Contract laboratories and makers of creams and patches measure how fast a drug passes through skin. Runs last a day or more, someone has to draw samples by hand at night, and one air bubble under a membrane spoils a cell.

We make laboratory instruments and sell them through dealers, whose technicians install and repair them at the customer's bench with hand tools. We need a twelve-cell transdermal diffusion sampling system. It is one bench instrument that warms and stirs the cells, fills them free of air, takes samples at set times, replaces what it took and puts the samples into tubes. Two studies often run side by side, so each half of the cells needs its own temperature and stirring speed.

The media are buffers with up to half ethanol, and spills are routine. The instrument must meet IEC 61010-1. It has to take cells with a 15 mm orifice and a 25 mm membrane, 15 x 100 mm test tubes, 1/16 inch tubing and a mains lead for an IEC C14 inlet.

| Target | Value |
|---|---|
| Production | 120 a year |
| Works cost | up to 12,000 euros |
| Cells | 12 of 12.5 mL |
| Time points without attendance | 15 |
| Time between first and last cell sampled | up to 1 min |
| Air left under a membrane | up to 2 µL |
| Cell temperature | 32 °C, within 0.5 K |
| Warm-up from 20 °C | up to 15 min |
| Stirring | up to 1,000 rpm |
| Bench space while running | 900 wide, 900 deep |
| Height under a shelf, in any position | 900 mm |
| Mass | up to 90 kg |
| Supply | 230 V, 600 W |
| Force on a trapped hand | up to 150 N |

**Design reasoning**

## Where twelve cells and 180 tubes fit

Fifteen time points from twelve cells make 180 tubes. The worst loads are a module of cells being moved, a blocked line, jammed needles and a spill.

The tube drawer needs a bay 250 mm wide. Beside a 783 mm cabinet it would bring the width to 1,033 mm, over the limit of 900, so it goes into the base, under the cells. The pumps stand in a tower behind.

The cells stand in one row at 46.5 mm pitch. Two rows of six would be narrower, but the rear row's side arms would face the front row's heater, and its membranes would be hard to see.

## Getting the air out

With a level membrane, air can stay anywhere under it. Tipping each cell by hand works, but needs a person. So the whole module tips back 30 degrees while the cells fill from the bottom. Each vent arm drops 30 degrees from the cell, so it lies level at full tilt, and it opens 0.5 mm below the ground face at the highest place. The wedge of air above that mouth is about 0.8 µL (4 mm² of membrane, 0.2 mm mean height). A normally closed valve shuts each vent except while its cell is filled or drawn, so no column of liquid hangs on the membrane.

## Moving 18 kg without crushing a hand

I take the module and lid as 18 kg, centred on the cell row 120 mm ahead of the pivot. That is 18 x 9.81 x 0.12 = 21 N m. A motor on the pivot would need a large reducer and a brake. A linear stepper pushing a curved arm at 126 mm needs 21 / 0.126 = 167 N and is rated 400 N, with a 600 N peak. Its stroke is 67 mm. The Tr8x1.5 screw holds by its own friction, so there is no brake. Two 12 mm stainless pins in bronze bushes carry the module. The motor hangs between two steel bulkheads screwed to the frame that carries the pivots.

If the screw could pull the module down, a hand under the front edge would bear 600 x 126 / 270 = 280 N besides the weight. The clevis pin therefore runs in a slot with 5 mm of lost motion. Only the weight comes down, 21 / 0.27 = 78 N at the front edge, and an inclinometer stops the motor when the module lags by 0.5 degrees. The rear underside is bevelled, so that raising the module closes no gap there to less than 25 mm, except over the pivot brackets, on which the lugs land.

## Twelve samples at one moment

One pump with a selector valve, at 20 s a cell, would take 4 minutes against the 1 allowed. Twelve separate pumps would meet it with ten more motors and drivers than two banks need. I use two banks, each with one motor drawing six glass syringes of 16.3 mm bore and 60 mm stroke. A stroke holds 12.5 mL, a whole cell.

Drawing at 1 mm/s moves 0.21 mL/s. Through 1.25 m of 0.8 mm bore that costs about 0.26 bar with water, or 33 N for all six. Half ethanol is nearly three times as viscous, so it must be drawn more slowly. The bank is rated 300 N, and the rest is for seal friction. Valves lift at 5 bar. Six blocked lines then need 6 x 209 mm² x 0.5 = 627 N, under the 800 N peak. The 173 N left must cover friction in seals and bushes. The syringes push 29 mm behind the shafts, so the bushes alone may take that much (2 x 0.1 x 627 x 29 / 20 = 182 N), and the motor may stall before the valves lift. Longer bushes or valves that lift sooner must cure that before a test. Two 12 mm shafts guide each carriage in 30 mm sintered bushes.

Four valves a syringe select cell, medium, needle or filtered air. Air clears the lines after each transfer. All cell lines are 1,250 mm long and hold 0.63 mL, so the cells behave alike. About 0.3 mL stays in syringe and gallery. The sample is drawn and returned twice first, which mixes that residue in.

## Heat and stirring in a dry block

A water jacket would put hoses and a circulator on a tilting module. Each group of six sits instead in a milled aluminium block with a 120 W foil. A solid block of that size takes 3.0 kJ/K and its medium 0.3, so 12 K needs about 5.5 minutes before losses. Each refill line lies for four passes in a groove in the block's rear face.

One motor under each cell turns a magnet 5.5 mm below the stir bar. Water drag on the 12 mm bar is roughly 0.02 mN m at 1,000 rpm and the motor gives 5 mN m. Eddy currents in the 1.8 mm of aluminium between them are the unknown. A 5 mm ABS sheet and two small fans keep the motors' heat from the block.

Sprung knobs hold the glass. They seat on their studs, so only the springs press on the cell.

## Needles under a sloping front

Twelve needles fill a row of tubes at once. The base's front slopes, and a lift motor over the first row would strike it. The needles therefore hang 100 mm ahead of their bridge. Bridge and needles weigh about 1.2 kg. The belt gives 30 N, and the lift gives 120 N against 5.4 N of weight. Jammed needles can put 200 x 0.1 = 20 N m on the guides, to be checked against their rating. The bridge runs on two 12 mm rails, and the lift on two 8 mm shafts. Needle tips travel from 4 mm above the tubes to 36 mm inside them. An electromagnet holds the drawer while the needles work.

## Materials and processes for 120 a year

A 50,000 euro mould would add over 400 euros to each of the first year's machines. The cabinet is therefore mostly laser-cut and folded steel, with holes kept off the bends or drilled afterwards. The module's tub is routed and laser-cut ABS, cemented together and screwed to an aluminium plate. Most drive parts are milled 6061 with bored seats.

From cell to tube the liquid meets mainly glass, FEP, PTFE, PEEK, PPSU, stainless steel and EPDM, since the media contain alcohol. The lid is hot-bent, annealed acrylic. Alcohol can craze it, so it must be wiped with water. Its weight makes at most 1.7 N m, and two friction hinges hold 2.2.

Motors, valves, syringes, guides, glassware, supply and panel computer are bought.

## Lines, spills and the technician

Lines and cables leave the module at the rear and cross to the tower in slack loops over the pivot. A cable chain feeds the bridge. The deck's seam is sealed, and the arm's slot has a 3 mm rim.

Floor and electrics go together first, then the collector, then the core of frame, bulkheads and pumps. The finished module is lowered on and pinned to the screw through a hole in the left bulkhead. The rear panel follows, then the shell slides on from the front, and tower, cells and lid come last. A hatch in each side gives access to boards and collector. The vent tubes pull off from above.

## Check against the brief

- **Production:** to be tested. No made piece needs a mould.
- **Works cost:** not costed; the 60 valves and other bought units must be quoted first. Two pump banks, the screw drive and mould-free parts serve it.
- **Cells and time points:** met, 12 of 12.5 mL and 15 rows.
- **Fits:** met. Orifice 15 mm, membrane 25 in a 25.3 mm seat, tubes 15 in 15.5 mm holes, 1/16 inch ports, C14 inlet.
- **Sampling spread:** met, as both banks draw together, 0 s apart against 1 min.
- **Air:** to be tested. Geometry gives 0.8 µL, without wetting.
- **Temperature within 0.5 K:** to be tested. The blocks cannot cool, so the room must stay cooler than the cells. A refill at 0.25 mm/s may arrive 2 K cold, so over 3 mL (12.5 x 0.5 / 2) chills a cell too far. That needs slower filling or a longer groove.
- **Separate halves:** each has its own heater, probe and stirrer board. But the 0.5 mm of air between the blocks leaks about 0.23 W/K, so their largest usable difference must be worked out.
- **Warm-up:** to be tested, 5.5 min before losses.
- **Stirring:** to be tested, because of the eddy currents.
- **Bench space:** met, 786 wide over screw heads and 808 deep over the hose unions, which leaves 92 mm for plugs and hoses.
- **Height:** met, 788 mm with the lid open part-way through the tilt.
- **Mass:** to be weighed. The estimate is 70 kg, but adding up the parts comes nearer 80.
- **Supply:** met. Heaters take 240 W and the rest is fused at 180 W, which leaves room for losses.
- **Trapped hand:** missed near the pivot, at the tower and at the needles. The front edge gives 78 N, but within 140 mm of the pivot the weight exceeds 150 N. Behind an open lid the gap to the tower closes to 18 mm. Behind the module it closes to 55 mm, and a fist caught there can meet over (75 - 21) / 0.2 = 270 N at the motor's peak. The needles can be reached through the open bay and press with up to 200 N. Slow tilting and the motor stop don't cure this: before release, guards must keep hands out from under and behind the module, the tilt must stop while the lid is open, and the bay needs a door that cuts the row and lift motors when opened. The model has a lid switch, but still lacks the guards, the tilt stop and the door.
- **IEC 61010-1:** to be tested. There is no emergency stop; the power button cuts drives and heaters. A risk assessment must settle whether that is enough. Half ethanol can ignite from about 24 °C, below the cells' 32, so its vapour must be led away from fans, relays and motors. Spills on deck and table must be tried too.
- **Repair with hand tools:** to be tried. Taking the shell off cuts the deck's silicone seam, which must then be renewed.

Carry-over from the 0.3 mL residue is the other weak spot and needs measuring.

design.py (build123d, millimetres) builds the pieces and their assembly, and ends with product, the parts list, where each made piece names the folder of its shop programs. Its other words: bodies: what moves as one, the first standing still; joins: how the copies of a body hold; joints: a tree, each at 0 in the pose drawn; stops: copies that meet at the end of a range; loops: pins that close a linkage; couples: gears, screws, belts and cables; cables: drawn only; order: each copy with the way it comes from, and how far; show: about six seconds of the product at work; yearly: how many are made in a year; spec: the ratings, loads, sizes and flows of such a product; drives: what moves each axis; tools: tool points with their payload; unit: two parts of one bought reducer or screw. Part 1 of 5:

FILE: design.py
"""Twelve-cell transdermal diffusion system with tilting cell module, syringe pumps and fraction collector."""

from functools import cache
from math import cos, degrees, pi, radians, sin, tan

from build123d import *


# ---------------------------------------------------------------- sizes
# The cabinet's and the module's own pieces have the machine's origin: middle of the front edge, on the bench.

# Cabinet
BASE_W = 780
BASE_D = 790  # the tower stands clear of the open lid, and of fingers behind the tilted module
FOOT_D, FOOT_H, FOOT_X, FOOT_IN = 45, 16, 342, 45
CREASE_Z, DECK_Z, SLOPE, BROW_R = 118, 268, 40, 40
SKIN_T, CHASSIS_T, FRAME_T, BEND_R = 1.5, 2, 3, 2
SEAM, LEAD_IN, WASHER_T, PRESS = 0.5, 0.5, 0.8, 0.04
PANEL_W, PANEL_Y = 374, 285
TOWER_W, TOWER_Y, TOWER_Z, TOWER_BEVEL, TOWER_LIP = 306, 675, 572, 27, 18
BAY_X, BAY_W, BAY_Z, BAY_UP = 232, 250, 38, 101
SCREEN_X, SCREEN_UP = -119, 115
BEZEL, DISPLAY, COMPUTER = (272, 204, 2.5), (212, 172), (244, 184, 28)
BUTTON_X, BUTTON_Z = -312, 49
JACK_L, JACK_T = 35, 3  # screws that draw the screen against the shell at 0.2 N m, and their brackets
RIM_H, FLANGE = 20, 20
FRAME_W, FRAME_Y, FRAME_LIP = 520, 215, 28
BULKHEAD_X, BULKHEAD_END = 36, TOWER_Y - 18
PARTITION_Y, PARTITION_GAP, BUSHING = 650, 1.5, (20, 15, 24)  # keeps the fans' draught off the open samples
HATCH, HATCH_LAP = ((240, 620), (55, 235)), 15  # in each side wall: plugs, fuses and boards on the left, the collector on the right
BAY_HATCH = ((430, 570), (60, 185))
SLOT_RIM = (6, 3)  # keeps a spill on the deck out of the arm's slot

# Cell module
MODULE_W, MODULE_Y, MODULE_Z, MODULE_R = 724, (235, 520), 284.5, 20
CHEEK_T, CHEEK_PAD, CHEEK_Z, CHEEK_EDGE, SIDE_T = 13, 7, 411, 4, 3
PLATE_Z, PLATE_T = 308, 6
RAIL_T, LID_Z, TABLE_Z, TABLE_T = 18, 353, 372, 5
WALL_T, TOP_Z, TOP_RAIL = 12, 490, (24, 10)
LID_T, LID_KNEE, LID_BROW, LID_R, GRIP = 4, 404, 382, 26, (116, 14)
HINGE_X, HINGE_Y, HINGE_W, HINGE_R, HINGE_LEAF, HINGE_HOLES, LID_OPEN = 169, 494, 43, 6, (18, 5), (16, 12.5), 100
VENT_Y, VENT_FIRST, VENT_PITCH, PORT_Y = 270, 29, 49, 328
TABLE_RIB, TABLE_RIB_Y = (654, 5, 28), 480
LOOM_SLOT, LOOM_Z, LOOM_LANES, GROMMET_T = (150, 24), 330, (50, 4), 3
LOOM_PLATE_W, LOOM_PLATE_Z, SKIRT_Y, BACKING, INSERT = 176, 352, 432, (60, 16, 6), (5, 8)
SEAL_T, SEAL_SQUEEZE, TABLE_LEDGE, SPACER_L = 2, 0.5, (5, 10), 16
TUB_FAN, TUB_FAN_AT = (40, 10, 32, 3), (118, 333)  # they draw the stirrers' heat out from under the table

# Vents. A diaphragm valve shuts each, except while its cell is filled or drawn, so that no column hangs on the membrane.
VENT_COIL, VENT_HEAD, VENT_REACH, VENT_Z, VALVE_RAIL = (19, 30), (14, 17), 40, 355, (620, 16)
VENT_STEM, VENT_BARB, VENT_SPOUT = 14, (2.2, 5), 10  # the barb stands up through the table, so that its tube is changed from above
GUTTER, GUTTER_FRONT, GUTTER_WALL, GUTTER_VEE = (600, 40, 20), 258, 3, 10  # the spouts end above its rim

# Heater blocks, cells and stirrers
CELL_Y, CELL_PITCH, ZONE = 385, 46.5, 6
BLOCK_D, BLOCK_Z, BLOCK_H = 50, 353, 89
SLOT_W, SLOT_MOUTH, SLOT_KNEE, SLOT_DEPTH = 8, 18, 23, 17
CELL_D, ORIFICE, CELL_DEPTH, CELL_FLOOR, CELL_FLANGE = 20.3, 15, 71, 2.5, (25, 2)  # holds 12.5 mL
COLLAR_D, COLLAR_H, COLLAR_LIP, COLLAR_RIM = 26, 19, 2, (32, 6)
MEMBRANE_D, MEMBRANE_T, RING_T = 25, 0.2, 1
DONOR_D, DONOR_H, DONOR_FLANGE = 19, 10, 2.3
CLAMP_T, STUD_AT, STUD_D, STUD_COLLAR, STUD_FLATS, STUD_THREAD = 1.5, (17, -11), 4.5, (7, 5), 5.5, 8
SLEEVE, KNOB, SPIGOT = (10, 11.5, 7, 1.5), (14, 11), (6.6, 5)
SPRING_D, SPRING_WIRE, SPRING_FITTED, SPRING_FREE = 6, 0.6, 7, 10
ARM_D, ARM_BORE, VENT_DROP, VENT_ARM, PORT_ARM, VENT_D = 6, 2.5, 30, 26, 32, 3.2
VENT_LIP = 0.5  # the glass left between the vent's mouth and the ground face
CUP, HUB, MAGNET, STIR_MOTOR = (28, 25, 17.5), (20, 12.5), (15, 3), (24, 30, 3, 19.5)
POST_D, POST_AT, STIR_PLATE_W, BREAK_T = 14, (93, 17), 44, 5  # the posts lead the motors' heat down, the break keeps it from the block
HEATER, HEATER_PLATE_T, LAGGING_T = (274, 70, 0.5), 3, 6  # the foil lies wholly on its plate, between the plate's two rows of screws
END_PAD_T, END_SCREW_AT = 10, (18, 73)
# Each cell's line lies in thermal grease in a groove of its block, under the heater plate: a refill at 0.25 mm/s arrives within 2 K of a block at 32 C
WARMING_R, WARMING_Z, WARMING_GROOVE = 5, (15, 74), (2.5, 1.8)

# Tilt axis
PIVOT_X, PIVOT_Y, PIVOT_Z, PIVOT_D, TILT = 130, 505, 287, 12, 30
LUG_W, LUG_WEB, EAR_T, EAR_R, BRACKET_T, BRACKET_L = 20, (36, 12), 8, 12, 6, 65
HEEL = (2, 12)  # each lug's heel lands on its bracket at full tilt; the gap under it is never as wide as 8
BEVEL_Y, SKIRT_END = 488, 509
ARC_R, ARC_W, ARC_T, ARC_END, ARC_SLOT = 130, 24, 16, 48, (36, 358, 402)
CLEVIS_D, CLEVIS_L, CLEVIS_SLOT, TRUNNION_OFF, CRADLE = 6, 36, 24, 48, (68, 57, 16)
# The pin pushes on the end of a short, closed slot in the arm. A hand under the module bears its weight and no more, while the
# inclinometer stops the motor; and the module can neither be lifted nor drop by more than the slot's 2 degrees
TONGUE_T, LOST_MOTION, INCLINOMETER = 5, 5, (40, 24, 8)
STEADY_Y, STEADY_ROD, STEADY_BUSH_D, CROSSHEAD = -36, (6, 90), 10, (24, 3)  # a rod keeps the screw from turning
TILT_SCREW, SCREW_END = (25, 184), (6, 20)  # from the clevis pin to both ends of the screw; its top is turned down to M6

# Syringe pumps
PUMP_X, PUMP_Y, STROKE, SYRINGE_PITCH, SYRINGE_Y = 70.5, TOWER_Y + 35, 60, 23, 29
PUMP_FOOT, PUMP_HEAD, HEAD_Z, GUIDE_X, GUIDE_D, SHAFT_SEAT = (110, 64, 10), (110, 46, 12), 174, 40, 12, 3
CARRIAGE, SHELF_T, FLAG_L, FLAG_IN, DEAD_GAP = (136, 32, 30), 12, 70, 8, 0.2
BARREL_D, BARREL_L, BARREL_BORE, BARREL_NECK = 21, 78, 16.3, 2  # 12.5 mL in a stroke; the neck lets its nose seal on the port's floor
MANIFOLD, MANIFOLD_COVER_T, HEAD_GROOVE, GROOVE_LIP = (140, 16, 130), 10, 3, 4
GALLERY, GALLERY_Z, LAND, DOWEL = (1.5, 1.2), 14, 3.5, (3, 16)
GASKET, GASKET_GROOVE = (1.5, 1.5), (2.5, 1.2)
VALVE, VALVE_Z, VALVE_PORTS, VALVE_SCREWS, VALVE_FOOT = (16, 30, 27), (30, 58, 86, 114), 6, 10.5, 6
PORT_THREAD, PORT_DEPTH, TUBE_D, TUBE_BORE = 6, 8.5, 1.6, 0.8  # flat-bottom M6 ports for 1/16 inch tube
# Air follows each sample to its tube and each refill up to its cell, so the lines stand empty. For that, all cells' lines have one length, and hold 0.63 mL.
CELL_LINE = 1250

# Fraction collector
TRAY_W, TRAY_Y, TRAY_Z, TRAY_T, DRAWER = 232, (50, 420), 53, 2, 300
HANDLE, HANDLE_Z = (70, 32, 7), 44
SLIDE, SLIDE_X, SLIDE_Y = (35, 450, 13), 93, 58
UPSTAND, LOCK, KEEPER_T, LOCK_Z = (84, 92), (34, 18), 5, 73  # an electromagnet holds the drawer while the needles work
RACK_Y, RACK_L, RACK_T, SHELF_SHEET, RACK_TIER, RACK_POSTS, RACK_PINS = 89, 298, 3, 3, 40, (110, 139, 337), (70, 97)
RACK_PIN, WALL_HOLE = (6, 13), (49, 95)
ROW_Y, ROWS, TUBE_PITCH, TUBE = 112, 15, 18, (15, 100)
REACH, OVERRUN, LIFT = 290, 2, 40
RAIL_STOP, BUMPER = (12, 22), (10, 8)  # a block at each end of the driven rail; its buffer meets the bridge end on
BAY_WALL_END, LEDGE_Y, LEDGE_Z, LEDGE_W = 600, 150, 211, (61, 27)
GUIDEWAY, GUIDE_BLOCK, GUIDE_THREAD, GUIDEWAY_X = (12, 358, 8), (27, 35, 13), 3.5, 139  # MGN12
BRIDGE_D, BRIDGE_T, OVERHANG, LIFT_ROD_X, LIFT_ROD_D, LIFT_SEAT, BRIDGE_WASHER_T = 48, 6, 100, 70, 8, 2, 1
LIFT_BUSH_L = 20  # ISO 2795, 8 x 12; its top meets the bridge when the needles are up
CARRIER_Z, CARRIER_T, BAR_Y, BAR_D, NEEDLE_Z, NEEDLE_TIP, NEEDLE_R = 203, 16, 22, 20, 209, 160, 10
COMB_T, COMB_SLOT, COMB_Y = 1.5, 1.8, (-2, 4)  # a slot holds each needle's leg upright
BELT_X, BELT_Y, BELT_Z, BELT_W, BELT_T, PULLEY_D = 68, (165, 572), 215, 6, 1.5, 12.2  # GT2, 20 teeth
JAW, JAW_SQUEEZE, CLAMP_BLOCK, TENSION = (3, 44), 0.3, 10, 3
CHAIN_D, CHAIN_R, CHAIN_AT, CHAIN_END, CLIP_AT, CLIP_FOOT = 15, 48, (94, 392), (34, 16, 3.5), (58, (430, 590)), 3.5  # a cable chain on its side feeds the bridge
TROUGH, TROUGH_Z, TROUGH_DRAIN_X, BARB_L, HOSE_D = (26, 48), 101, 85, 8, 7

# Electrics and medium supply
BOARD_T, STANDOFF_L, BOARD_HOLE_IN = 1.6, 12, 5
BOARDS = {"Motion board": (190, 120), "Heater board": (110, 120), "Valve board": (120, 100), "Stirrer board": (150, 72)}
SUPPLY, SUPPLY_AT = (124, 225, 41), (-300, BASE_D - 180)
FAN, FAN_X, FAN_Z = (80, 25, 71.5, 4), (-310, -215), 170  # side, depth, screw square, screw
INLET, INLET_AT = (28, 48, 40), (-300, 88)
DRIP_TRAY, DRIP_Y = (300, 108, 12), BASE_D - 66
SENSOR_BODY, SENSOR_THREAD, LEAK_PAD = (8, 14, 4), (6, 12), (20, 30, 6)
DATA_PORT, DATA_X, DATA_Z = (20, 28), (-350, -305), 235  # USB and Ethernet, for records, printer and updates

# Motor frames: side, pilot, screw square, screw
NEMA17, NEMA23, MOTOR_FLANGE = (42.3, 22, 31, 3), (57, 38.1, 47.14, 5), 5
# Metric screws: pitch, clearance hole, key, and the cap head's diameter
THREAD = {2.5: (0.45, 2.9, 2, 4.5), 3: (0.5, 3.4, 2.5, 5.5), 4: (0.7, 4.5, 3, 7), 5: (0.8, 5.5, 4, 8.5), 6: (1, 6.6, 5, 10), 8: (1.25, 9, 6, 13)}
# Self-clinching nuts: shank, body and its height; and the shanks of self-clinching standoffs
CLINCH, STANDOFF_D = {3: (4.2, 6.3, 1.5), 4: (5.4, 7.9, 2), 5: (6.4, 8.7, 2)}, {3: 4.2, 4: 7.1}

# ---------------------------------------------------------------- what follows from the sizes
X, Y, Z = Vector(1, 0, 0), Vector(0, 1, 0), Vector(0, 0, 1)
ADD, CUT, KEEP = Mode.ADD, Mode.SUBTRACT, Mode.INTERSECT
SIDES = (-1, 1)


def span(size, middle=0):
    return middle - size / 2, middle + size / 2


def row(count, pitch, middle=0):
    return [middle + (k - (count - 1) / 2) * pitch for k in range(count)]


def grid(xs, ys, zs):
    """All points with these coordinates; each of the three is a number or several."""
    xs, ys, zs = ([v] if isinstance(v, (int, float)) else v for v in (xs, ys, zs))
    return [Vector(x, y, z) for x in xs for y in ys for z in zs]


def pair(x, middle=0):
    return middle - x, middle + x


def on_arc(angle, radius=ARC_R):
    """A point of the tilt arm's circle, so many degrees below the pivot's level."""
    return Vector(0, PIVOT_Y - radius * cos(radians(angle)), PIVOT_Z - radius * sin(radians(angle)))


INNER_X, FLOOR_Z, FRAME_Z = BASE_W / 2 - SKIN_T, FOOT_H + CHASSIS_T, DECK_Z - SKIN_T
RIM_X, RIM_Y, RIM_SCREW_Z = INNER_X - 0.2, BASE_D - SKIN_T, FOOT_H + RIM_H - 8
SHELL_LINE = [(0, FOOT_H), (0, CREASE_Z, BEND_R), ((DECK_Z - CREASE_Z) / tan(radians(SLOPE)), DECK_Z, BROW_R), (BASE_D, DECK_Z)]
TOWER_LINE = [(TOWER_Y, DECK_Z), (TOWER_Y, TOWER_Z - TOWER_BEVEL, BEND_R), (TOWER_Y + TOWER_BEVEL, TOWER_Z, BEND_R), (BASE_D, TOWER_Z, BEND_R), (BASE_D, TOWER_Z - TOWER_LIP)]
TOWER_FOOT = [(TOWER_Y - FLANGE, DECK_Z + SKIN_T), (TOWER_Y, DECK_Z + SKIN_T, BEND_R)]
LID_LINE = [(MODULE_Y[0], LID_Z), (MODULE_Y[0], LID_KNEE, LID_R), (LID_BROW, TOP_Z, LID_R), (HINGE_Y - 2, TOP_Z)]
SLOPE_FACE = Plane((0, 0, CREASE_Z), X, (0, -sin(radians(SLOPE)), cos(radians(SLOPE))))
SCREEN = SLOPE_FACE.location * Pos(SCREEN_X, SCREEN_UP)
BAY = span(BAY_W, BAY_X)
TUB_X = MODULE_W / 2 - CHEEK_T
WALL_Y, LID_X = MODULE_Y[1] - WALL_T, TUB_X - SIDE_T - 1
ZONE_X = pair(ZONE * CELL_PITCH / 2)
BLOCK_L, BLOCK_TOP = ZONE * CELL_PITCH - 0.5, BLOCK_Z + BLOCK_H
WELL_X, CELL_X = row(ZONE, CELL_PITCH), row(2 * ZONE, CELL_PITCH)
VENT_X = sorted(side * (VENT_FIRST + k * VENT_PITCH) for side in SIDES for k in range(ZONE))
CELL_Z = BLOCK_TOP + COLLAR_LIP
MEMBRANE_Z = CELL_Z + CELL_FLANGE[1]
DONOR_Z = MEMBRANE_Z + MEMBRANE_T + RING_T
CLAMP_Z = DONOR_Z + DONOR_FLANGE
SPRING_Z = CLAMP_Z + CLAMP_T + SLEEVE[3]
STUD_L = SPRING_Z + SPRING_FITTED - BLOCK_TOP  # the knob seats on the stud, so that only the spring presses the glass
VENT_WAY = Vector(0, -cos(radians(VENT_DROP)), -sin(radians(VENT_DROP)))
VENT_ROOT = Vector(0, -ORIFICE / 2, CELL_FLANGE[1] - VENT_LIP + ARM_BORE / 2 / VENT_WAY.Y)  # the vent opens right under the membrane, at the highest place of the tilted cell
PORT_ROOT = Vector(0, 0, CELL_FLANGE[1] - CELL_DEPTH + ARM_D / 2)
STIR_Z = BLOCK_Z - BREAK_T - CHASSIS_T
UNDER_TABLE, LEDGE_FRONT, RAIL_BACK = TABLE_Z - TABLE_T, WALL_Y - TABLE_LEDGE[0], MODULE_Y[0] + RAIL_T
VALVE_RAIL_Y, GUTTER_Z = VENT_Y + VENT_REACH, PLATE_Z + SPACER_L
GUTTER_DRAIN = Vector(0, GUTTER_FRONT + GUTTER[1], GUTTER_Z + GUTTER_WALL + 4.5)
WARMING_X, WARMING_Y = row(4, 2 * WARMING_R), (BLOCK_D - WARMING_GROOVE[1]) / 2
FOIL_Y, FOIL_Z = BLOCK_D / 2 + HEATER_PLATE_T, span(HEATER[1], BLOCK_H / 2)
CLEVIS = on_arc(ARC_END)
PUSH_LEAN = ARC_END - TILT / 2
ACTUATOR = Pos(CLEVIS) * Rot(PUSH_LEAN, 0, 0)
PUSH_WAY = Vector(0, -sin(radians(PUSH_LEAN)), cos(radians(PUSH_LEAN)))
PUSH = 2 * ARC_R * sin(radians(TILT / 2))
TRUNNION = CLEVIS - PUSH_WAY * TRUNNION_OFF
BULKHEAD_AT = (-BULKHEAD_X, BULKHEAD_X + CHASSIS_T)
PARTITION_X = BULKHEAD_AT[1]
SYRINGE_X = row(ZONE, SYRINGE_PITCH)
CARRIAGE_Z = PUMP_FOOT[2] + STROKE
MANIFOLD_Y, PORT_FACE_Z = PUMP_HEAD[1] / 2 - HEAD_GROOVE, HEAD_Z - GROOVE_LIP
PUMP_SHAFT_L = HEAD_Z - PUMP_FOOT[2] + 2 * SHAFT_SEAT
NEEDLE_X, NEEDLE_Y = row(2 * ZONE, TUBE_PITCH), ROW_Y + REACH
BRIDGE_Y, BRIDGE_Z = NEEDLE_Y + OVERHANG, LEDGE_Z + GUIDE_BLOCK[2]
GUIDEWAY_Y = BRIDGE_Y - REACH / 2
CHAIN_X, CHAIN_Z = (CHAIN_AT[0], CHAIN_AT[0] + 2 * CHAIN_R), (BRIDGE_Z + BRIDGE_T + FRAME_Z - FRAME_T) / 2
CHAIN_ENDS = Vector(CHAIN_X[0], CHAIN_AT[1] - CHAIN_END[1] / 2, FRAME_Z - FRAME_T), Vector(CHAIN_X[1] - BAY_X, (BRIDGE_D - CHAIN_END[1]) / 2, BRIDGE_T)  # under the frame; on the bridge
LOCK_Y = TRAY_Y[1] + TRAY_T + KEEPER_T + LOCK[1]
JAW_X = BELT_X - PULLEY_D / 2 - BELT_T + JAW_SQUEEZE - BAY_X  # the jaw's face, from the middle of the bridge
BOARD_AT = {"Motion board": [(-280, 350, FOOT_H)], "Heater board": [(-122, 350, FOOT_H)], "Valve board": [(-140, 470, FOOT_H), (-140, 580, FOOT_H)],
            "Stirrer board": [(x, 466, PLATE_Z - PLATE_T) for x in pair(230)]}

# Screw patterns, each on the face that the screws enter
FEET = grid(pair(FOOT_X), (FOOT_IN, BASE_D - FOOT_IN), FOOT_H) + grid(0, (FOOT_IN, 250, 580), FOOT_H)
SIDE_SCREW_Y, RIM_SCREW_X = row(3, BASE_D / 2 - 90, BASE_D / 2), (-360, 0, 360)
DECK_SCREWS = grid(pair(220), (229, BASE_D - 40), DECK_Z)
PANEL_SCREWS = grid(pair(95), 405, DECK_Z)
TOWER_SCREWS, LOOM_SCREWS = (grid(pair(x), TOWER_Y - 11, DECK_Z + SKIN_T) for x in (120, 60))
LIP_Z, LIP_SCREW_X = FRAME_Z - FRAME_LIP + 9, (*pair(230), *pair(120))
BACK_SCREWS = grid(RIM_SCREW_X, BASE_D, RIM_SCREW_Z) + grid(LIP_SCREW_X[:2], BASE_D, LIP_Z)
TOWER_BACK_SCREWS = grid(LIP_SCREW_X[2:], BASE_D + SKIN_T, LIP_Z)
TOWER_LIP_SCREWS = grid(pair(120), BASE_D + SKIN_T, TOWER_Z - 9)
BULKHEAD_FOOT_Y, BULKHEAD_TOP_Y, BULKHEAD_SCREW_X = (280, 420, 620), (230, 440, 600), -13
BAY_WALL_SCREW_Y, BAY_WALL_SCREW_X, BAY_FLOOR_SCREW_Y = (100, 330, 560), 16, (60, 470)
PARTITION_SCREWS = grid(PARTITION_X + SKIN_T, (FRAME_Y + 12, BULKHEAD_END - 22), 200)
PARTITION_FEET = grid(PARTITION_X - 12, 100, FOOT_H) + grid((170, 340), PARTITION_Y - 12, FOOT_H)
CABLE_HOLES, HOSE_HOLE = [Vector(PARTITION_X + SKIN_T, y, z) for y, z in ((FRAME_Y - 20, 245), (585, 140))], Vector(250, PARTITION_Y, 62)
CHAIN_SCREWS, CLIP_SCREW = grid(pair(CHAIN_END[0] / 2 - 4), 0, 0), Vector(0, 10, 0)
CLIPS = grid(*CLIP_AT, FRAME_Z - FRAME_T)
TROUGH_SCREW_Z = (TROUGH_Z + 12, TROUGH_Z + 36)
LOCK_SCREWS = grid(pair(25), LOCK_Y + 15, BAY_Z + CHASSIS_T)
SUPPLY_SCREWS = grid(pair(25), pair(75), 0)
FLOOR_EARTHS, PANEL_EARTH, SHELL_EARTH = grid(row(4, 25, -222), BASE_D - 30, FLOOR_Z), Vector(-210, RIM_Y, 80), Vector(-345, HATCH[0][1] - 60, FRAME_Z)
SCREEN_SCREWS, JACK_SCREWS = (grid(COMPUTER[0] / 2 + x, pair(60), -COMPUTER[2]) for x in (-12, 10))
HATCH_SCREWS = grid(0, row(3, (HATCH[0][1] - HATCH[0][0] + HATCH_LAP) / 2, sum(HATCH[0]) / 2), (HATCH[1][0] - HATCH_LAP / 2, HATCH[1][1] + HATCH_LAP / 2))
DATA_PORTS = grid(DATA_X, BASE_D, DATA_Z)
MEDIUM_INLETS, WASTE_OUTLETS = grid(pair(70), BASE_D, 62), grid((210, HOSE_HOLE.X), BASE_D, HOSE_HOLE.Z)
BRACKET_SCREWS = grid(0, (36, 55), DECK_Z + BRACKET_T - PIVOT_Z)
LUG_SCREW_Y = (-28, -14)
ARC_SCREWS = grid(0, pair(10, PIVOT_Y - ARC_R), PLATE_Z)
TUB_SCREW_X, TUB_SCREW_Y = (-320, -60, 60, 320), (MODULE_Y[0] + 10, WALL_Y + 5)
COVER_SCREWS = grid((*pair(100), *pair(200), *pair(300)), 275, MODULE_Z) + grid(pair(300), 415, MODULE_Z)
SKIRT_SCREWS = grid((*pair(220), *pair(330)), 460, MODULE_Z)
TABLE_SCREWS = grid((*pair(145), *pair(305)), MODULE_Y[0] + 11.5, TABLE_Z)
HINGE_SCREW_X = [x + d for x in pair(HINGE_X) for d in pair(HINGE_HOLES[0])]
POSTS = grid(pair(POST_AT[0]), pair(POST_AT[1]), 0)
STIR_SCREWS = grid(0, pair(8.5), 0)
PROBE, CUTOUT = Vector(-CELL_PITCH, 10, 0), Vector(CELL_PITCH, 10, 0)
END_SCREWS = grid(0, pair(END_SCREW_AT[0]), END_SCREW_AT[1])
HEATER_SCREWS = grid(row(3, WELL_X[-1]), FOIL_Y, span(HEATER[1] + 10, BLOCK_H / 2))
VENT_VALVES, VENT_SCREWS = grid(VENT_X, VALVE_RAIL_Y, VENT_Z), grid(pair(6), 0, 0)
VALVE_RAIL_SCREWS = grid((*pair(18), *pair(VALVE_RAIL[0] / 2 - 10)), VALVE_RAIL_Y + VALVE_RAIL[1] - 6, PLATE_Z + CHASSIS_T)
GUTTER_SCREWS = grid(pair(GUTTER[0] / 2 - 8), GUTTER_FRONT + 8, GUTTER_Z + GUTTER[2])
TUB_FANS = grid(pair(TUB_FAN_AT[0]), WALL_Y, TUB_FAN_AT[1])
LID_SENSOR = Vector(LID_X - 10, RAIL_BACK, LID_Z + 7)
TUB_LEAK_SENSOR, ANGLE_SENSOR = grid(pair(125), 450, PLATE_Z)
ANGLE_SCREWS = grid(span(INCLINOMETER[0] - 10), 0, INCLINOMETER[2])
PUMP_SCREWS = grid(pair(48), pair(22), 0)
MANIFOLD_SCREWS = grid((*pair(SYRINGE_PITCH), *pair(2 * SYRINGE_PITCH)), 0, GROOVE_LIP + PUMP_HEAD[2] / 2)
BETWEEN_VALVES = [x + (VALVE_PORTS - SYRINGE_PITCH) / 2 for x in SYRINGE_X]
GASKET_SCREWS, DOWELS = grid(BETWEEN_VALVES, 0, row(3, 45, VALVE_Z[-1] - 45)), grid(BETWEEN_VALVES[1::4], 0, MANIFOLD[2] - 7)
NUT_SCREW_X = pair(8)
GUIDEWAY_SCREW_Y, GUIDE_BLOCK_SCREWS = row(4, 75), grid(pair(10), pair(7.5), 0)
RAIL_STOPS = grid(BAY_X - GUIDEWAY_X, span(REACH + BRIDGE_D + 2 * (OVERRUN + BUMPER[1]) + RAIL_STOP[0], GUIDEWAY_Y), LEDGE_Z)
BUMPER_SEAT = Vector(0, RAIL_STOP[0] / 2, GUIDE_BLOCK[2] + BRIDGE_T / 2)
BAR_SCREWS, COMB_SCREWS = grid(pair(TRAY_W / 2 - 6), 0, CARRIER_T / 2), grid(row(3, 5 * TUBE_PITCH), BAR_D / 2, 0)
SLIDE_SCREW_Y, TRAY_SCREW_Y = (60, 390), (14, 336)
TILT_SENSORS = [CLEVIS - PUSH_WAY * (TILT_SCREW[1] - push) for push in (1, PUSH - 3)]  # they watch the screw's tail
RACK_SENSOR = Vector(BAY[0] - CHASSIS_T, 120, TRAY_Z + RACK_T + RACK_TIER + SHELF_SHEET / 2)  # it sees the lower shelf's edge of a seated rack
DRAWER_SENSOR = Vector(30, LOCK_Y + CHASSIS_T, LOCK_Z)  # it faces the tray's upstand, and lets go within 2 mm
ROW_SENSORS = grid(BELT_X + 13, span(REACH + BRIDGE_D, GUIDEWAY_Y), LEDGE_Z - CHASSIS_T)  # they see the bridge's edges at the first row and at home
LIFT_SENSOR, PUMP_SENSOR = Vector(-90, 0, BRIDGE_T), Vector(-17, -8, HEAD_Z + PUMP_HEAD[2])
WINDOW_X, WINDOW_Y, VALVE_WINDOW_Y = 137, (TOWER_Y + 4, TOWER_Y + 65), PUMP_Y + 57
TOWER_WINDOWS = [(span(29), WINDOW_Y), *[(span(20, x), WINDOW_Y) for x in pair(WINDOW_X)], *[(span(30, x), span(18, VALVE_WINDOW_Y)) for x in pair(PUMP_X)]]


def motor_screws(frame, z=0):
    return grid(span(frame[2]), span(frame[2]), z)


def fan_screws(fan, middle):
    return grid(span(fan[2], middle.X), middle.Y, span(fan[2], middle.Z))


def board_holes(name):
    wide, deep = (side - 2 * BOARD_HOLE_IN for side in BOARDS[name])
    return grid(row(3, wide / 2) if wide > 150 else span(wide), span(deep), 0)


def plug_row(names, pitch, middle, y):
    return {name: (x, y) for name, x in zip(names, row(len(names), pitch, middle))}


def moved(points, *offsets):
    return [p + Vector(offset) for offset in offsets for p in points]


def standoffs(*names):
    return [p for name in names for p in moved(board_holes(name), *BOARD_AT[name])]


# Where the upright sockets stand on the boards
STEPPERS, HEATERS = ["tilt", "pump 1", "pump 2", "row", "lift"], ["block 1", "block 2"]
SWITCHES = ["level", "tilted", "pump 1 home", "pump 2 home", "row home", "row end", "lift home", "drawer", "rack", "leak"]
VALVE_ROWS, VALVE_ROW_Y = ["cell", "medium", "needle", "air"], row(4, -23, 4)
PLUGS = {"Motion board": {"supply": (-76, 45), **plug_row(STEPPERS, 27, 22, 45), **plug_row(SWITCHES, 13, 21.5, -45), **plug_row(["fan 1", "fan 2", "button"], 14, -66, -45),
                          **plug_row(["panel", "heaters", "module"], 16, 62, -28), "valves": (76, -12), "lock": (-50, -31)},
         "Heater board": {"supply": (-42, -12), **plug_row(HEATERS, 30, 15, 26), "bus": (36, -48)},
         "Valve board": {**{(name, k): (x, y) for name, y in zip(VALVE_ROWS, VALVE_ROW_Y) for k, x in enumerate(row(ZONE, 11, 19))}, "in": (-52, -12), "out": (-52, 12)},
         "Stirrer board": {**plug_row(range(ZONE), 20, 0, -27), **plug_row([f"vent {k + 1}" for k in range(ZONE)], 11, 30, 13), **plug_row(["in", "probe", "switch", "fan", "out"], 25, 0, 27),
                           "angle": (-52, 15)}}
FLOOR_STANDOFFS, PLATE_STANDOFFS = standoffs("Motion board", "Heater board", "Valve board"), standoffs("Stirrer board")
PUMPS = grid(pair(PUMP_X), PUMP_Y, DECK_Z)
BLOCKS = grid(ZONE_X, CELL_Y, BLOCK_Z)
STUDS = moved(grid(WELL_X, 0, BLOCK_H), *[Vector(STUD_AT) * side for side in SIDES])
PIVOTS = grid(pair(PIVOT_X), PIVOT_Y, PIVOT_Z)
TRAY_STANDOFFS = grid(pair(110), DRIP_Y, FLOOR_Z)
BAY_WALL_SCREWS = grid(pair(BAY_W / 2 + BAY_WALL_SCREW_X, BAY_X), BAY_WALL_SCREW_Y, FOOT_H)
BULKHEAD_FEET = grid([x + BULKHEAD_SCREW_X for x in BULKHEAD_AT], BULKHEAD_FOOT_Y, FOOT_H)
BULKHEAD_TOPS = grid([x + BULKHEAD_SCREW_X for x in BULKHEAD_AT], BULKHEAD_TOP_Y, FRAME_Z)
FAN_SCREWS = [p for x in FAN_X for p in fan_screws(FAN, Vector(x, BASE_D, FAN_Z))]
TUB_FAN_SCREWS = [p for fan in TUB_FANS for p in fan_screws(TUB_FAN, fan + Y * WALL_T)]
INLET_SCREWS = grid(pair(20, INLET_AT[0]), BASE_D + 3, INLET_AT[1])
SLIDES = grid(pair(SLIDE_X, BAY_X), SLIDE_Y, BAY_Z)
JAW_SCREWS = grid(JAW_X - JAW[0], pair(JAW[1] / 2 - 6), BRIDGE_T / 2)
RACK_CORNERS = grid(pair(RACK_POSTS[0]), RACK_POSTS[1:], 0)


# ---------------------------------------------------------------- features
def outline(*corners):
    """A sketch through corners (u, v) or (u, v, radius)."""
    with BuildSketch() as sketch:
        Polygon(*[c[:2] for c in corners], align=None)
        for u, v, *radius in corners:
            if radius and radius[0]:
                fillet(sketch.vertices().sort_by_distance((u, v, 0))[0], radius[0])
    return sketch.sketch


def window(us, vs, radius=0):
    return outline((us[0], vs[0], radius), (us[1], vs[0], radius), (us[1], vs[1], radius), (us[0], vs[1], radius))


def faces_of(line, t):
    """Both faces of a bent sheet: the line itself, and its offset by t to the right. A corner's third number is its inside radius."""
    ways = [(Vector(b[:2]) - Vector(a[:2])).normalized() for a, b in zip(line, line[1:])]
    near, far = [], []
    for corner, a, b in zip(line, ways[:1] + ways, ways + ways[-1:]):
        off = Vector(corner[:2]) + (a + b).cross(Z) * (t / (1 + a.dot(b)))
        radii = (0, 0) if a is b else (corner[2] + t, corner[2])[:: 1 if a.cross(b).Z < 0 else -1]
        near.append((*corner[:2], radii[0]))
        far.append((off.X, off.Y, radii[1]))
    return near, far


def folded(line, t):
    near, far = faces_of(line, t)
    return outline(*near, *far[::-1])


def prism(sketch, axis, reach, mode=ADD):
    """Extrudes a sketch along X (drawn in y, z), Y (in x, z) or Z (in x, y) between two coordinates."""
    plane = Plane.YZ if axis is X else Plane.XZ if axis is Y else Plane.XY
    extrude(Pos(axis * min(reach)) * (plane * sketch), abs(reach[1] - reach[0]), axis, mode=mode)


def slab(xs, ys, zs, radius=0, mode=ADD):
    prism(window(sorted(xs), sorted(ys), radius), Z, zs, mode)


def along(point, way):
    return Location(Plane(point, z_dir=way))


def rods(d, points, way, length, mode=ADD):
    with Locations(*[along(p, way) for p in (points if isinstance(points, list) else [points])]):
        Cylinder(d / 2, length, align=(Align.CENTER, Align.CENTER, Align.MIN), mode=mode)


def disc(d, zs, mode=ADD):
    rods(d, (0, 0, min(zs)), Z, abs(zs[1] - zs[0]), mode)


def hexagon(across, zs, mode=ADD):
    with BuildSketch() as sketch:
        RegularPolygon(across / 2, 6, major_radius=False)
    extrude(Pos(0, 0, min(zs)) * sketch.sketch, abs(zs[1] - zs[0]), Z, mode=mode)


def spun(*corners):
    """Revolves corners (diameter, z) about Z."""
    revolve(Plane.XZ * outline(*[(d / 2, *rest) for d, *rest in corners]), Axis.Z)


def holes(d, points, way, depth):
    rods(d, points, way, depth, CUT)


def clear(m, points, way, depth):
    holes(THREAD[m][1], points, way, depth)


def clinched(m, points, way, depth):
    """Holes for self-clinching nuts."""
    holes(CLINCH[m][0], points, way, depth)


def tapped(m, points, way, depth):
    """Blind threads, drilled three pitches deeper."""
    holes(m, points, way, depth)
    holes(round(m - THREAD[m][0] + 0.001, 2 if m < 3 else 1), points, way, depth + 3 * THREAD[m][0])


def ports(points, way):
    holes(PORT_THREAD, points, way, PORT_DEPTH - 2)
    holes(PORT_THREAD - 1, points, way, PORT_DEPTH)


def counterbored(m, points, way, depth):
    clear(m, points, way, depth)
    holes(THREAD[m][3] + 1, points, way, m + 0.5)


def countersunk(m, points, way, depth):
    clear(m, points, way, depth)
    with Locations(*[along(p, way) for p in points]):
        Cone(1.12 * m, 0, 1.12 * m, align=(Align.CENTER, Align.CENTER, Align.MIN), mode=CUT)


def lead_in(d, points, way):
    """The chamfer at the mouth of a seat."""
    with Locations(*[along(p, way) for p in (points if isinstance(points, list) else [points])]):
        Cone(d / 2 + LEAD_IN, d / 2, LEAD_IN, align=(Align.CENTER, Align.CENTER, Align.MIN), mode=CUT)


def seats(d, points, way, depth):
    holes(d, points, way, depth)
    lead_in(d, points, way)


def slots(centres, length, width, axis, reach, turn=0):
    with BuildSketch() as sketch:
        with Locations(*centres):
            SlotOverall(length, width, rotation=turn)
    prism(sketch.sketch, axis, reach, CUT)


def fan_slots(fan, middle, through):
    """A finger guard in a wall."""
    radius = fan[0] / 2 - 2
    for z in row(fan[0] // 10, 8.5):
        slots([(middle.X, middle.Z + z)], round(2 * (radius**2 - z**2) ** 0.5), 5, Y, through)


def level(points, z):
    return [Vector(p.X, p.Y, z) for p in points]


# ---------------------------------------------------------------- cabinet
def make_shell():
    with BuildPart() as shell:
        prism(folded(SHELL_LINE, SKIN_T), X, span(BASE_W))
        prism(outline((BAY[0], BAY_Z, 4), (BAY[1], BAY_Z, 4), (BAY[1], CREASE_Z + 3), (BAY[0], CREASE_Z + 3)), Y, (-1, 4), CUT)
        extrude(SLOPE_FACE.offset(1) * outline((BAY[0], 0), (BAY[1], 0), (BAY[1], BAY_UP, 8), (BAY[0], BAY_UP, 8)), 4, -SLOPE_FACE.z_dir, mode=CUT)
        extrude(SLOPE_FACE * window(span(COMPUTER[0] + 1, SCREEN_X), span(COMPUTER[1] + 1, SCREEN_UP), 3), SKIN_T, -SLOPE_FACE.z_dir, mode=CUT)
        slab(span(PANEL_W), (PANEL_Y, BASE_D + 9), (FRAME_Z, DECK_Z), 3, CUT)
        holes(16.2, (BUTTON_X, 0, BUTTON_Z), Y, SKIN_T)
        clear(4, DECK_SCREWS, -Z, SKIN_T)
        holes(4, SHELL_EARTH, Z, SKIN_T)
    return shell.part


def make_side_wall():
    with BuildPart() as wall:
        prism(outline(*faces_of(SHELL_LINE, SKIN_T)[1], (BASE_D, FOOT_H)), X, (0, SKIN_T))
        clear(4, grid(0, SIDE_SCREW_Y, RIM_SCREW_Z), X, SKIN_T)
        prism(window(*HATCH, 10), X, (0, SKIN_T), CUT)
        clinched(3, HATCH_SCREWS, X, SKIN_T)
    return wall.part


def make_service_panel():
    with BuildPart() as panel:
        prism(window(*[(low - HATCH_LAP, high + HATCH_LAP) for low, high in HATCH], 6), X, (0, SKIN_T))
        clear(3, HATCH_SCREWS, X, SKIN_T)
    return panel.part


def deck_openings(zs):
    """What the deck panel and the frame under it have in common."""
    slab(span(ARC_SLOT[0]), ARC_SLOT[1:], zs, 2, CUT)
    for pump in PUMPS:
        slab(span(NEMA23[0] + 3, pump.X), span(NEMA23[0] + 3, pump.Y), zs, 3, CUT)
    for xs, ys in TOWER_WINDOWS:
        slab(xs, ys, zs, 3, CUT)


def panel_outline(gap):
    """The shell's opening for the deck panel, less a gap."""
    left, right = span(PANEL_W - 2 * gap)
    return outline((left, PANEL_Y + gap, 3), (right, PANEL_Y + gap, 3), (right, BASE_D), (left, BASE_D))


def make_deck_seal():
    """Silicone, struck flush in the seam between shell and deck panel; the frame lies under all of it. The deck's screws are set in it too."""
    with BuildPart() as seal:
        prism(panel_outline(0), Z, (FRAME_Z, DECK_Z))
        prism(panel_outline(SEAM), Z, (FRAME_Z, DECK_Z), CUT)
    return seal.part


def make_slot_rim():
    with BuildPart() as rim:
        wide, high = SLOT_RIM
        slab(span(ARC_SLOT[0] + 2 * wide), (ARC_SLOT[1] - wide, ARC_SLOT[2] + wide), (0, high), wide)
        slab(span(ARC_SLOT[0]), ARC_SLOT[1:], (0, high), 2, CUT)
    return rim.part


def make_deck_panel():
    with BuildPart() as panel:
        prism(panel_outline(SEAM), Z, (FRAME_Z, DECK_Z))
        deck_openings((FRAME_Z, DECK_Z))
        clear(4, level(PANEL_SCREWS + TOWER_SCREWS + LOOM_SCREWS + moved(PUMP_SCREWS, *PUMPS), DECK_Z), -Z, SKIN_T)
        clear(5, level(moved(BRACKET_SCREWS, *PIVOTS), DECK_Z), -Z, SKIN_T)
    return panel.part


def make_deck_frame():
    with BuildPart() as frame:
        prism(folded([(FRAME_Y, FRAME_Z), (RIM_Y, FRAME_Z, FRAME_T), (RIM_Y, FRAME_Z - FRAME_LIP)], FRAME_T), X, span(FRAME_W))
        under = (FRAME_Z - FRAME_T, FRAME_Z)
        deck_openings(under)
        for side in SIDES:
            slab((side * 65, side * (PANEL_W / 2 - 17)), (300, 375), under, 15, CUT)
        countersunk(4, BULKHEAD_TOPS, -Z, FRAME_T)
        clear(4, level(moved(PUMP_SCREWS, *PUMPS), FRAME_Z), -Z, FRAME_T)
        clinched(4, level(DECK_SCREWS + PANEL_SCREWS + TOWER_SCREWS + LOOM_SCREWS, FRAME_Z), -Z, FRAME_T)
        clinched(5, level(moved(BRACKET_SCREWS, *PIVOTS), FRAME_Z), -Z, FRAME_T)
        clinched(4, grid(LIP_SCREW_X, RIM_Y, LIP_Z), -Y, FRAME_T)
        holes(3, moved(CHAIN_SCREWS, CHAIN_ENDS[0]) + moved(CLIPS, CLIP_SCREW), Z, FRAME_T)
    return frame.part


def make_floor():
    with BuildPart() as floor:
        top, corner, front = FOOT_H + RIM_H, BEND_R + CHASSIS_T + 2, SKIN_T + 0.2
        prism(folded([(RIM_X, top), (RIM_X, FOOT_H, BEND_R), (-RIM_X, FOOT_H, BEND_R), (-RIM_X, top)], CHASSIS_T), Y, (front + corner, RIM_Y - corner))
        prism(folded([(RIM_Y, top), (RIM_Y, FOOT_H, BEND_R), (RIM_Y - 20, FOOT_H)], CHASSIS_T), X, pair(RIM_X - corner))
        prism(folded([(20, FOOT_H), (front, FOOT_H, BEND_R), (front, top - 4)], CHASSIS_T), X, (corner - RIM_X, BAY[0] - 35))
        clear(8, FEET, Z, CHASSIS_T)
        clear(4, BULKHEAD_FEET + PARTITION_FEET + BAY_WALL_SCREWS + level(TRAY_STANDOFFS, FOOT_H) + moved(SUPPLY_SCREWS, (*SUPPLY_AT, FOOT_H)), Z, CHASSIS_T)
        holes(STANDOFF_D[3], FLOOR_STANDOFFS, Z, CHASSIS_T)
        holes(4, FLOOR_EARTHS, -Z, CHASSIS_T)
        for side in SIDES:
            clinched(4, grid(side * RIM_X, SIDE_SCREW_Y, RIM_SCREW_Z), X * -side, CHASSIS_T)
        clinched(4, grid(RIM_SCREW_X, RIM_Y, RIM_SCREW_Z), -Y, CHASSIS_T)
        slots([(x, y) for x in row(18, 16, -172) for y in row(3, 70, 140)], 60, 5, Z, (FOOT_H, FLOOR_Z), 90)  # air intake
    return floor.part


def make_bulkhead():
    with BuildPart() as bulkhead:
        top, edge = FRAME_Z - FRAME_T, -FLANGE - 1
        prism(folded([(edge, top), (0, top, BEND_R), (0, FLOOR_Z, BEND_R), (edge, FLOOR_Z)], CHASSIS_T), Y, (FRAME_Y, BULKHEAD_END))
        for ys in ((240, 345), (530, 615)):
            prism(window(ys, (45, 235), 15), X, (-CHASSIS_T, 0), CUT)
        holes(10, TRUNNION, -X, CHASSIS_T)
        holes(16, CLEVIS, -X, CHASSIS_T)  # for the clevis pin to pass
        clinched(4, [*TILT_SENSORS, *moved(PARTITION_SCREWS, -X * (PARTITION_X + SKIN_T))], -X, CHASSIS_T)
        clinched(4, grid(BULKHEAD_SCREW_X, BULKHEAD_FOOT_Y, FLOOR_Z), Z, CHASSIS_T)
        clinched(4, grid(BULKHEAD_SCREW_X, BULKHEAD_TOP_Y, top), -Z, CHASSIS_T)
    return bulkhead.part


def make_bay_partition():
    with BuildPart() as partition:
        front, right, gap = 8, INNER_X - PARTITION_GAP, PARTITION_GAP
        top, low, side, back = FRAME_Z - gap, FLOOR_Z + 6, (PARTITION_X, PARTITION_X + SKIN_T), (PARTITION_Y, PARTITION_Y + SKIN_T)
        knee, under = CREASE_Z - (SKIN_T + gap) / cos(radians(SLOPE)), top - FRAME_T
        prism(folded([(side[0], front), (side[0], back[1], BEND_R), (right, back[1])], SKIN_T), Z, (FLOOR_Z + 1, top))
        prism(outline((0, knee), ((top - knee) / tan(radians(SLOPE)), top), (0, top)), X, side, CUT)
        slab((0, FRAME_W / 2 + gap), (FRAME_Y - 40, back[1]), (under, top), mode=CUT)
        slab((right - 8, right), back, (FLOOR_Z, FOOT_H + RIM_H + gap), mode=CUT)
        # feet
        slab(side, (front, FRAME_Y - 5), (FLOOR_Z, low), mode=CUT)
        prism(folded([(side[1], low), (side[1], FLOOR_Z, BEND_R), (side[0] - FLANGE, FLOOR_Z)], SKIN_T), Y, (front + 5, FRAME_Y - 10))
        slab((BAY[0], right), back, (FLOOR_Z, low), mode=CUT)
        prism(folded([(back[1], low), (back[1], FLOOR_Z, BEND_R), (back[0] - FLANGE, FLOOR_Z)], SKIN_T), X, (BAY[0] + 5, right - 13))
        clinched(4, level(PARTITION_FEET, FLOOR_Z), Z, SKIN_T)
        clear(4, PARTITION_SCREWS, -X, SKIN_T)
        holes(16, [p + X * side[0] for p in (TRUNNION, TILT_SENSORS[1])], X, SKIN_T)
        holes(BUSHING[0], CABLE_HOLES, -X, SKIN_T)
        holes(BUSHING[0], HOSE_HOLE, Y, SKIN_T)
        prism(window(span(32, WINDOW_X), (under - 9, top + 9), 4), Y, back, CUT)  # for the needle lines
    return partition.part

def make_rear_panel():
    with BuildPart() as panel:
        through = (RIM_Y, BASE_D)
        prism(window(pair(INNER_X - SEAM), (FOOT_H, FRAME_Z - SEAM), 2), Y, through)
        for x in FAN_X:
            fan_slots(FAN, Vector(x, 0, FAN_Z), through)
        prism(window(span(INLET[0] + 0.5, INLET_AT[0]), span(INLET[1] + 0.5, INLET_AT[1]), 2), Y, through, CUT)
        clear(4, BACK_SCREWS + TOWER_BACK_SCREWS + FAN_SCREWS, -Y, 4)
        clinched(3, INLET_SCREWS, -Y, 5)
        holes(4, PANEL_EARTH, Y, SKIN_T)
        holes(16.2, MEDIUM_INLETS, -Y, SKIN_T)
        holes(8.2, WASTE_OUTLETS, -Y, SKIN_T)
        holes(DATA_PORT[0] + 0.2, DATA_PORTS, -Y, SKIN_T)
    return panel.part


def make_tower_hood():
    with BuildPart() as hood:
        prism(folded(TOWER_FOOT + TOWER_LINE[1:], SKIN_T), X, span(TOWER_W))
        prism(window(span(LOOM_PLATE_W + 2 * SEAM), (DECK_Z - 9, LOOM_PLATE_Z + SEAM), 3), Y, (TOWER_Y - FLANGE, TOWER_Y + SKIN_T), CUT)  # it lifts off over the loom
        clear(4, TOWER_SCREWS, -Z, SKIN_T)
        clinched(3, TOWER_LIP_SCREWS, -Y, 2 * SKIN_T)
    return hood.part


def make_loom_plate():
    with BuildPart() as plate:
        prism(folded(TOWER_FOOT + [(TOWER_Y, LOOM_PLATE_Z)], SKIN_T), X, span(LOOM_PLATE_W))
        prism(window(span(LOOM_PLATE_W), (DECK_Z - 9, LOOM_PLATE_Z), 3), Y, (TOWER_Y - FLANGE, TOWER_Y + SKIN_T), KEEP)
        prism(window(span(LOOM_SLOT[0]), span(LOOM_SLOT[1], LOOM_Z), 10), Y, (TOWER_Y, TOWER_Y + SKIN_T), CUT)
        clear(4, LOOM_SCREWS, -Z, SKIN_T)
    return plate.part


def make_tower_side():
    with BuildPart() as side:
        *line, lip = faces_of(TOWER_LINE, SKIN_T)[1]
        prism(outline(*line, lip, (BASE_D, lip[1]), (BASE_D, DECK_Z)), X, (0, SKIN_T))
    return side.part


def make_tower_back():
    with BuildPart() as back:
        through = (BASE_D, BASE_D + SKIN_T)
        prism(window(span(TOWER_W), (LIP_Z - 8, TOWER_Z), 3), Y, through)
        slots([(x, z) for x in pair(PUMP_X) for z in row(6, 12, 495)], 90, 4, Y, through)
        clear(4, TOWER_BACK_SCREWS, -Y, SKIN_T)
        clear(3, TOWER_LIP_SCREWS, -Y, SKIN_T)
    return back.part


def make_screen_bracket():
    with BuildPart() as bracket:
        slab((COMPUTER[0] / 2 - 34, COMPUTER[0] / 2 + 18), span(150), (-COMPUTER[2] - JACK_T, -COMPUTER[2]), 4)
        clear(4, SCREEN_SCREWS, -Z, JACK_T)
        clinched(4, JACK_SCREWS, -Z, JACK_T)
    return bracket.part


def make_drip_tray():  # the silicone that seals its corners isn't drawn
    with BuildPart() as tray:
        (left, right), (front, back), high = span(DRIP_TRAY[0]), span(DRIP_TRAY[1]), DRIP_TRAY[2]
        prism(folded([(right, high), (right, 0, 1), (left, 0, 1), (left, high)], 1), Y, (front + 2.5, back - 2.5))
        prism(folded([(back, high), (back, 0, 1), (front, 0, 1), (front, high)], 1), X, (left + 2.5, right - 2.5))
        holes(STANDOFF_D[4], level(moved(TRAY_STANDOFFS, -Y * DRIP_Y), 0), Z, 1)  # the standoffs reach as high as the rim
    return tray.part


# ---------------------------------------------------------------- cell module: a bonded ABS tub on an aluminium plate
def on_bevel(y):
    return y, MODULE_Z + (y - BEVEL_Y) * tan(radians(TILT))


def make_cheek(side):
    with BuildPart() as cheek:
        front, back = MODULE_Y
        shape = outline((front, MODULE_Z, MODULE_R), (*on_bevel(BEVEL_Y), MODULE_R), (*on_bevel(back), 8), (back, CHEEK_Z, 8), (front, CHEEK_Z, MODULE_R))
        prism(shape, X, (side * (TUB_X - CHEEK_PAD), side * MODULE_W / 2))
        fillet(cheek.faces().sort_by(Axis.X)[-(side > 0)].edges(), CHEEK_EDGE)
        slab((side * (TUB_X - CHEEK_PAD), side * TUB_X), MODULE_Y, (PLATE_Z, CHEEK_Z), mode=CUT)
    return cheek.part


def make_left_cheek():
    return make_cheek(-1)


def make_right_cheek():
    return make_cheek(1)


def make_front_rail():
    with BuildPart() as rail:
        front, top = MODULE_Y[0], UNDER_TABLE
        rebate = front + LID_T + 1
        prism(outline((front, PLATE_Z), (RAIL_BACK, PLATE_Z), (RAIL_BACK, top), (rebate, top), (rebate, LID_Z), (front, LID_Z)), X, pair(TUB_X))
        tapped(4, grid(TUB_SCREW_X, TUB_SCREW_Y[0], PLATE_Z), Z, 12)
        tapped(3, level(TABLE_SCREWS, top), -Z, 9)
        holes(4, LID_SENSOR, -Y, RAIL_T)
    return rail.part


def make_rear_wall():
    with BuildPart() as wall:
        slab(pair(TUB_X), (WALL_Y, MODULE_Y[1]), (PLATE_Z, TOP_Z - TOP_RAIL[1]))
        prism(window(span(LOOM_SLOT[0]), span(LOOM_SLOT[1], LOOM_Z), 10), Y, (WALL_Y, MODULE_Y[1]), CUT)
        for fan in TUB_FANS:
            fan_slots(TUB_FAN, fan, (WALL_Y, MODULE_Y[1]))
        clear(TUB_FAN[3], TUB_FAN_SCREWS, -Y, WALL_T)
        tapped(4, grid(TUB_SCREW_X[::3], TUB_SCREW_Y[1], PLATE_Z), Z, 12)
    return wall.part


def make_loom_grommet():
    with BuildPart() as grommet:
        slab(span(LOOM_SLOT[0] + 12), span(LOOM_SLOT[1] + 12), (0, GROMMET_T), 10)
        slots([(0, 0)], 34, 10, Z, (0, GROMMET_T))
        slots([(x, 0) for x in pair(LOOM_LANES[0])], ZONE * LOOM_LANES[1], 2.4, Z, (0, GROMMET_T))
    return grommet.part


def make_top_rail():
    with BuildPart() as rail:
        slab(pair(TUB_X), (MODULE_Y[1] - TOP_RAIL[0], MODULE_Y[1]), (TOP_Z - TOP_RAIL[1], TOP_Z))
        holes(INSERT[0], grid(HINGE_SCREW_X, HINGE_Y + HINGE_HOLES[1], TOP_Z), -Z, TOP_RAIL[1])
    return rail.part


PAD_END, BLOCK_Y = ZONE_X[1] + BLOCK_L / 2 + END_PAD_T, span(BLOCK_D, CELL_Y)
LAGGING_BACK = CELL_Y + FOIL_Y + HEATER[2] + LAGGING_T


def make_table():
    """Lifts out over the blocks once their end pads are off, and lays open the valves, the gutter and the boards."""
    with BuildPart() as table:
        through = (UNDER_TABLE, TABLE_Z)
        slab(pair(TUB_X - SIDE_T - SEAM), (MODULE_Y[0] + LID_T + 1, WALL_Y - SEAM), through, 1)
        slab(pair(PAD_END + SEAM), (BLOCK_Y[0] - SEAM, LAGGING_BACK + SEAM), through, 0.5, CUT)
        holes(4.5, grid(VENT_X, VENT_Y, TABLE_Z) + grid(CELL_X, PORT_Y, TABLE_Z), -Z, TABLE_T)
        clear(3, TABLE_SCREWS, -Z, TABLE_T)
    return table.part


def make_table_rib():
    """Stands behind the blocks: it stiffens the table, and is the grip to lift it by."""
    with BuildPart() as rib:
        wide, thick, high = TABLE_RIB
        prism(outline((-wide / 2, 0), (wide / 2, 0), (wide / 2, high, 2), (-wide / 2, high, 2)), Y, (0, thick))
    return rib.part


def make_table_seal():
    """Closed-cell foam under the table, cut full: it wipes the tub, the blocks, the valves' stems and the tubes, so that a spill stays on top."""
    with BuildPart() as seal:
        through, over = (UNDER_TABLE - SEAL_T, UNDER_TABLE), SEAL_SQUEEZE
        slab(pair(TUB_X - SIDE_T + over), (RAIL_BACK - over, LEDGE_FRONT + over), through)
        slab(pair(PAD_END - over), (BLOCK_Y[0] + over, BLOCK_Y[1] - over), through, mode=CUT)
        slab(pair(PAD_END - END_PAD_T - over), (CELL_Y, LAGGING_BACK - over), through, mode=CUT)
        holes(VENT_D, grid(VENT_X, VENT_Y, UNDER_TABLE), -Z, SEAL_T)
        holes(TUBE_D, grid(CELL_X, PORT_Y, UNDER_TABLE), -Z, SEAL_T)
    return seal.part


def make_table_ledge():
    with BuildPart() as ledge:
        slab(pair(TUB_X - SIDE_T), (LEDGE_FRONT, WALL_Y), (UNDER_TABLE - TABLE_LEDGE[1], UNDER_TABLE))
    return ledge.part
